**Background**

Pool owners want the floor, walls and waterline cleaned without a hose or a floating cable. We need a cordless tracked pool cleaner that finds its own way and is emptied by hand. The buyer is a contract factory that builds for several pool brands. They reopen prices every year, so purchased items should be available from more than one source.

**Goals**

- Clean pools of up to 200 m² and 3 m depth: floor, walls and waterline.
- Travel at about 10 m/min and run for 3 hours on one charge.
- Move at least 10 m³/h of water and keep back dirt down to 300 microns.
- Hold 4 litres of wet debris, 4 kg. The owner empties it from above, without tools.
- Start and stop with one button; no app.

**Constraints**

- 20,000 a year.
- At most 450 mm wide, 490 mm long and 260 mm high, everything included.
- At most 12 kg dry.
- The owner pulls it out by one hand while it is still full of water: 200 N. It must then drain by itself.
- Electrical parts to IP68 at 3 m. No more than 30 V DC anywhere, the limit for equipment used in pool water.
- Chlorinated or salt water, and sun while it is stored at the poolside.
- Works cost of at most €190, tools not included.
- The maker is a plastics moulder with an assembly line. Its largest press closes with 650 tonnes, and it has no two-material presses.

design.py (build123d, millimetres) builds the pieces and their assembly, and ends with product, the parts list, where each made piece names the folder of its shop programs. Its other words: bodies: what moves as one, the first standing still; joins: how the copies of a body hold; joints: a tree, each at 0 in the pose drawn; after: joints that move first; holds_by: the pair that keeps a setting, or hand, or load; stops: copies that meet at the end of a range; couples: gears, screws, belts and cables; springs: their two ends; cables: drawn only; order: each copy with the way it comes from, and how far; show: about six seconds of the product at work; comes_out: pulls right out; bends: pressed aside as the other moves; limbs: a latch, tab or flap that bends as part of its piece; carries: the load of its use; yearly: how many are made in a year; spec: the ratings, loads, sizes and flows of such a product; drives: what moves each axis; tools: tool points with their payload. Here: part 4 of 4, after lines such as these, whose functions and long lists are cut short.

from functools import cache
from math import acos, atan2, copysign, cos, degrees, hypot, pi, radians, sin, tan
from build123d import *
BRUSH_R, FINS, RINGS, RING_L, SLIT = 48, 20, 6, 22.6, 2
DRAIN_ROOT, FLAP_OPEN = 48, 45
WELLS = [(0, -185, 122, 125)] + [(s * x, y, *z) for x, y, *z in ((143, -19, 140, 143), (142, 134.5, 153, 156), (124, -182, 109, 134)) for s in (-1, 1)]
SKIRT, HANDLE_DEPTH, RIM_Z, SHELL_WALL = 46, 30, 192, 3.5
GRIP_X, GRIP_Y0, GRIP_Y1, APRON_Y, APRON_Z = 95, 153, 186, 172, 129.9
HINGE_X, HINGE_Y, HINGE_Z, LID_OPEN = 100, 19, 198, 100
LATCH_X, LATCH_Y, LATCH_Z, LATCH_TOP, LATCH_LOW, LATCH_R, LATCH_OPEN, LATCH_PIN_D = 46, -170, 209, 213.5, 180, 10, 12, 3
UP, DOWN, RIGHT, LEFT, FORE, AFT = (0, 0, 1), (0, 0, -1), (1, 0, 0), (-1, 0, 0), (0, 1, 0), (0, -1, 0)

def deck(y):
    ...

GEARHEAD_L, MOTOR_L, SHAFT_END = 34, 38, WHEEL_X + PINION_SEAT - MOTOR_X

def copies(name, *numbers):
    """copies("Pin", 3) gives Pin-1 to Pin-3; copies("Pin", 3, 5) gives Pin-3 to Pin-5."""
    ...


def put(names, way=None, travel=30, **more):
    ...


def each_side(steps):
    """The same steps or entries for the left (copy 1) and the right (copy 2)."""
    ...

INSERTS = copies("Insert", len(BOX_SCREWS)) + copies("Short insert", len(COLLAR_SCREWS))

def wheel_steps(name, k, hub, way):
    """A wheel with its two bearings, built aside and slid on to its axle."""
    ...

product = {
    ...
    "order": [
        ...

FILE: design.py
        {"group": "box", "steps": [
            put("Tub-1"), put(INSERTS, UP, 15), put("Battery-1", UP, 110), put("Desiccant-1", UP, 70),
            *each_side(lambda k, way, side: [
                put([f"Gearmotor-{k}", f"Gearmotor shaft-{k}"], path=[[-way[0] * (SHAFT_END + 2), 0, 0], [0, 0, 70]]),
                put(copies("Motor screw", 4 * k - 3, 4 * k), way, 25),
                put(f"Carrier O-ring-{k}", way, 35), put(f"@carrier {k}", way, 40), put(copies("Carrier screw", 3 * k - 2, 3 * k), way, 20),
                put(f"Lip seal-{k}", way, 25)]),
            put("@clamp", UP, 70), put(copies("Clamp screw", 4), UP, 70), put("Box seal-1", UP, 15),
            # Battery and motors are plugged in, and the box is shut and leak-tested at 0.5 bar before the relief valve goes in
            put("@box lid", UP, 80), put(copies("Box screw", len(INSERTS)), UP, 40), put("Valve O-ring-1", UP, 10), put("Relief valve-1", UP)]},
        put("@box", UP, 140), put(copies("Foot screw", 4), DOWN), put("Sensor plug-1", UP),
        put("Impeller-1", UP), put("End screw-3", UP, 20), put("Duct-1", UP), put(copies("Duct screw", 3), UP, 60), put(copies("Float", 2) + copies("Front trim float", 2), UP),
        {"group": "filter chamber", "steps": [
            put("Filter chamber-1"), put("Side trim float-1", LEFT, 20), put("Side trim float-2", RIGHT, 20)]},
        put("@filter chamber", UP, 170),
        {"group": "panel", "steps": [
            put("Panel-1"), put("Socket O-ring-1", UP, 10), put("Charging socket-1", UP), put("Socket nut-1", DOWN), put(["Light guide-1", "Button-1"], DOWN),
            put("Key ring-1", DOWN), put("Panel board-1", DOWN),
            put(copies("Panel board screw", 2), DOWN, 20), put("Panel back-1", DOWN, 15), put("Resin-1", in_place="poured")]},
        {"group": "front cover", "steps": [put("Front cover-1"), put("@panel", DOWN, 45), put(copies("Panel screw", 2), DOWN, 20)]},
        {"group": "latch", "steps": [put("Latch frame-1"), put("Latch spring-1", UP, 20), put("Latch-1", AFT, 40), put("Latch pin-1", RIGHT, 100)]},
        *[{"group": f"arm {k}", "steps": [put(f"Hinge arm-{k}"), put(f"Hinge pin-{k}", RIGHT, 20)]} for k in (1, 2)],
        {"group": "top", "steps": [
            put("Shell-1"), put("@arm 1", UP, 50), put("@arm 2", UP, 50), put("@front cover", UP, 45), put(copies("Cover screw", 4), DOWN, 20),
            put("Lid-1", UP, 45), put("@latch", AFT, 70), put([*copies("Arm screw", 4), *copies("Frame screw", 2)], DOWN, 20)]},
        {"group": "basket cover", "steps": [
            put("Basket cover-1"), put("Top mesh-1", DOWN, 10), put("Bail-1", UP), put("Bail screw-1", LEFT, 70), put("Bail screw-2", RIGHT, 70)]},
        {"group": "basket", "steps": [
            put("Basket-1"), put([*copies("Long mesh", 2), *copies("Short mesh", 2)], UP, 160), put("Inlet flap-1", UP, 140), put("@basket cover", UP),
            put("Pivot screw-1", LEFT, 70), put("Pivot screw-2", RIGHT, 70)]},
        *each_side(lambda k, way, side: [{"group": f"{side} brush", "steps": [
            put(f"Brush core-{k}"), *[put(name, way, 150) for name in copies("Brush ring", RINGS * (k - 1) + 1, RINGS * k)],
            put(f"Brush flange-{k}", way, 15)]}]),
        {"group": "brush", "steps": [put("Brush support-1"), put("@left brush", LEFT, 20), put("@right brush", RIGHT, 20)]},
        put("@brush", DOWN, 100), put(copies("Support screw", 2), DOWN, 70),
        *each_side(lambda k, way, side: [
            put([f"Brush gear-{k}", f"Pinion-{k}"], way, 40), put([f"Brush screw-{k}", f"End screw-{k}"], way, 55),
            *wheel_steps("Front wheel", k, k, way), *wheel_steps("Idler", k, k + 2, way), put(f"Track-{k}", way, 50),
            put(f"{side.title()} side cover-1", way, 40), put([f"Side screw-{k}", f"Side screw-{k + 2}"], way),
            put([f"Hub cap-{k}", f"Hub cap-{k + 2}"], way, 15)]),
        put("Left belly strip-1", DOWN, 15), put("Right belly strip-1", DOWN, 15),
        put("@basket", UP, 170),
        # The top is held above while its lead is plugged in. It comes off by its seven screws, with tracks and brush in place
        put("Panel plug-1", UP), put("@top", UP, 160), put(copies("Shell screw", len(WELLS) - 2) + copies("Corner screw", 2), DOWN, 175),
        put("Cap seal-1", UP, 10), put("Charging cap-1", UP, 15), put("Tether-1", UP, 20),
    ],
    "carries": [{"on": ["Basket-1"], "newtons": 40}],  # 4 litres of wet debris
    "show": [
        {"move": {"left pinion": 1680, "right pinion": 1680, "impeller": 2880, "inlet flap": FLAP_OPEN}, "seconds": 2.5, "steady": True},
        {"move": {"left pinion": 2520, "right pinion": 840, "impeller": 4320}, "seconds": 1.3, "steady": True},
        {"move": {"inlet flap": 0, "left drain flap": FLAP_OPEN, "right drain flap": FLAP_OPEN, "latch": LATCH_OPEN}, "seconds": 0.4},
        {"move": {"lid": LID_OPEN}, "seconds": 0.9}, {"move": {"bail": 90, "latch": 0}, "seconds": 0.4}, {"move": {"basket": 170}, "seconds": 0.9},
    ],
    "spec": {"size": [400, 430, None], "grams": 9300, "volts": 25.2, "watts": 47, "run_hours": 3, "ip": 68,
             # Lifted out by the handle while full of water
             "loads": [{"on": "Shell-1", "newtons": 200, "way": list(FORE), "at": [0, GRIP_Y1, deck(GRIP_Y1) - HANDLE_DEPTH / 2]}]},
}
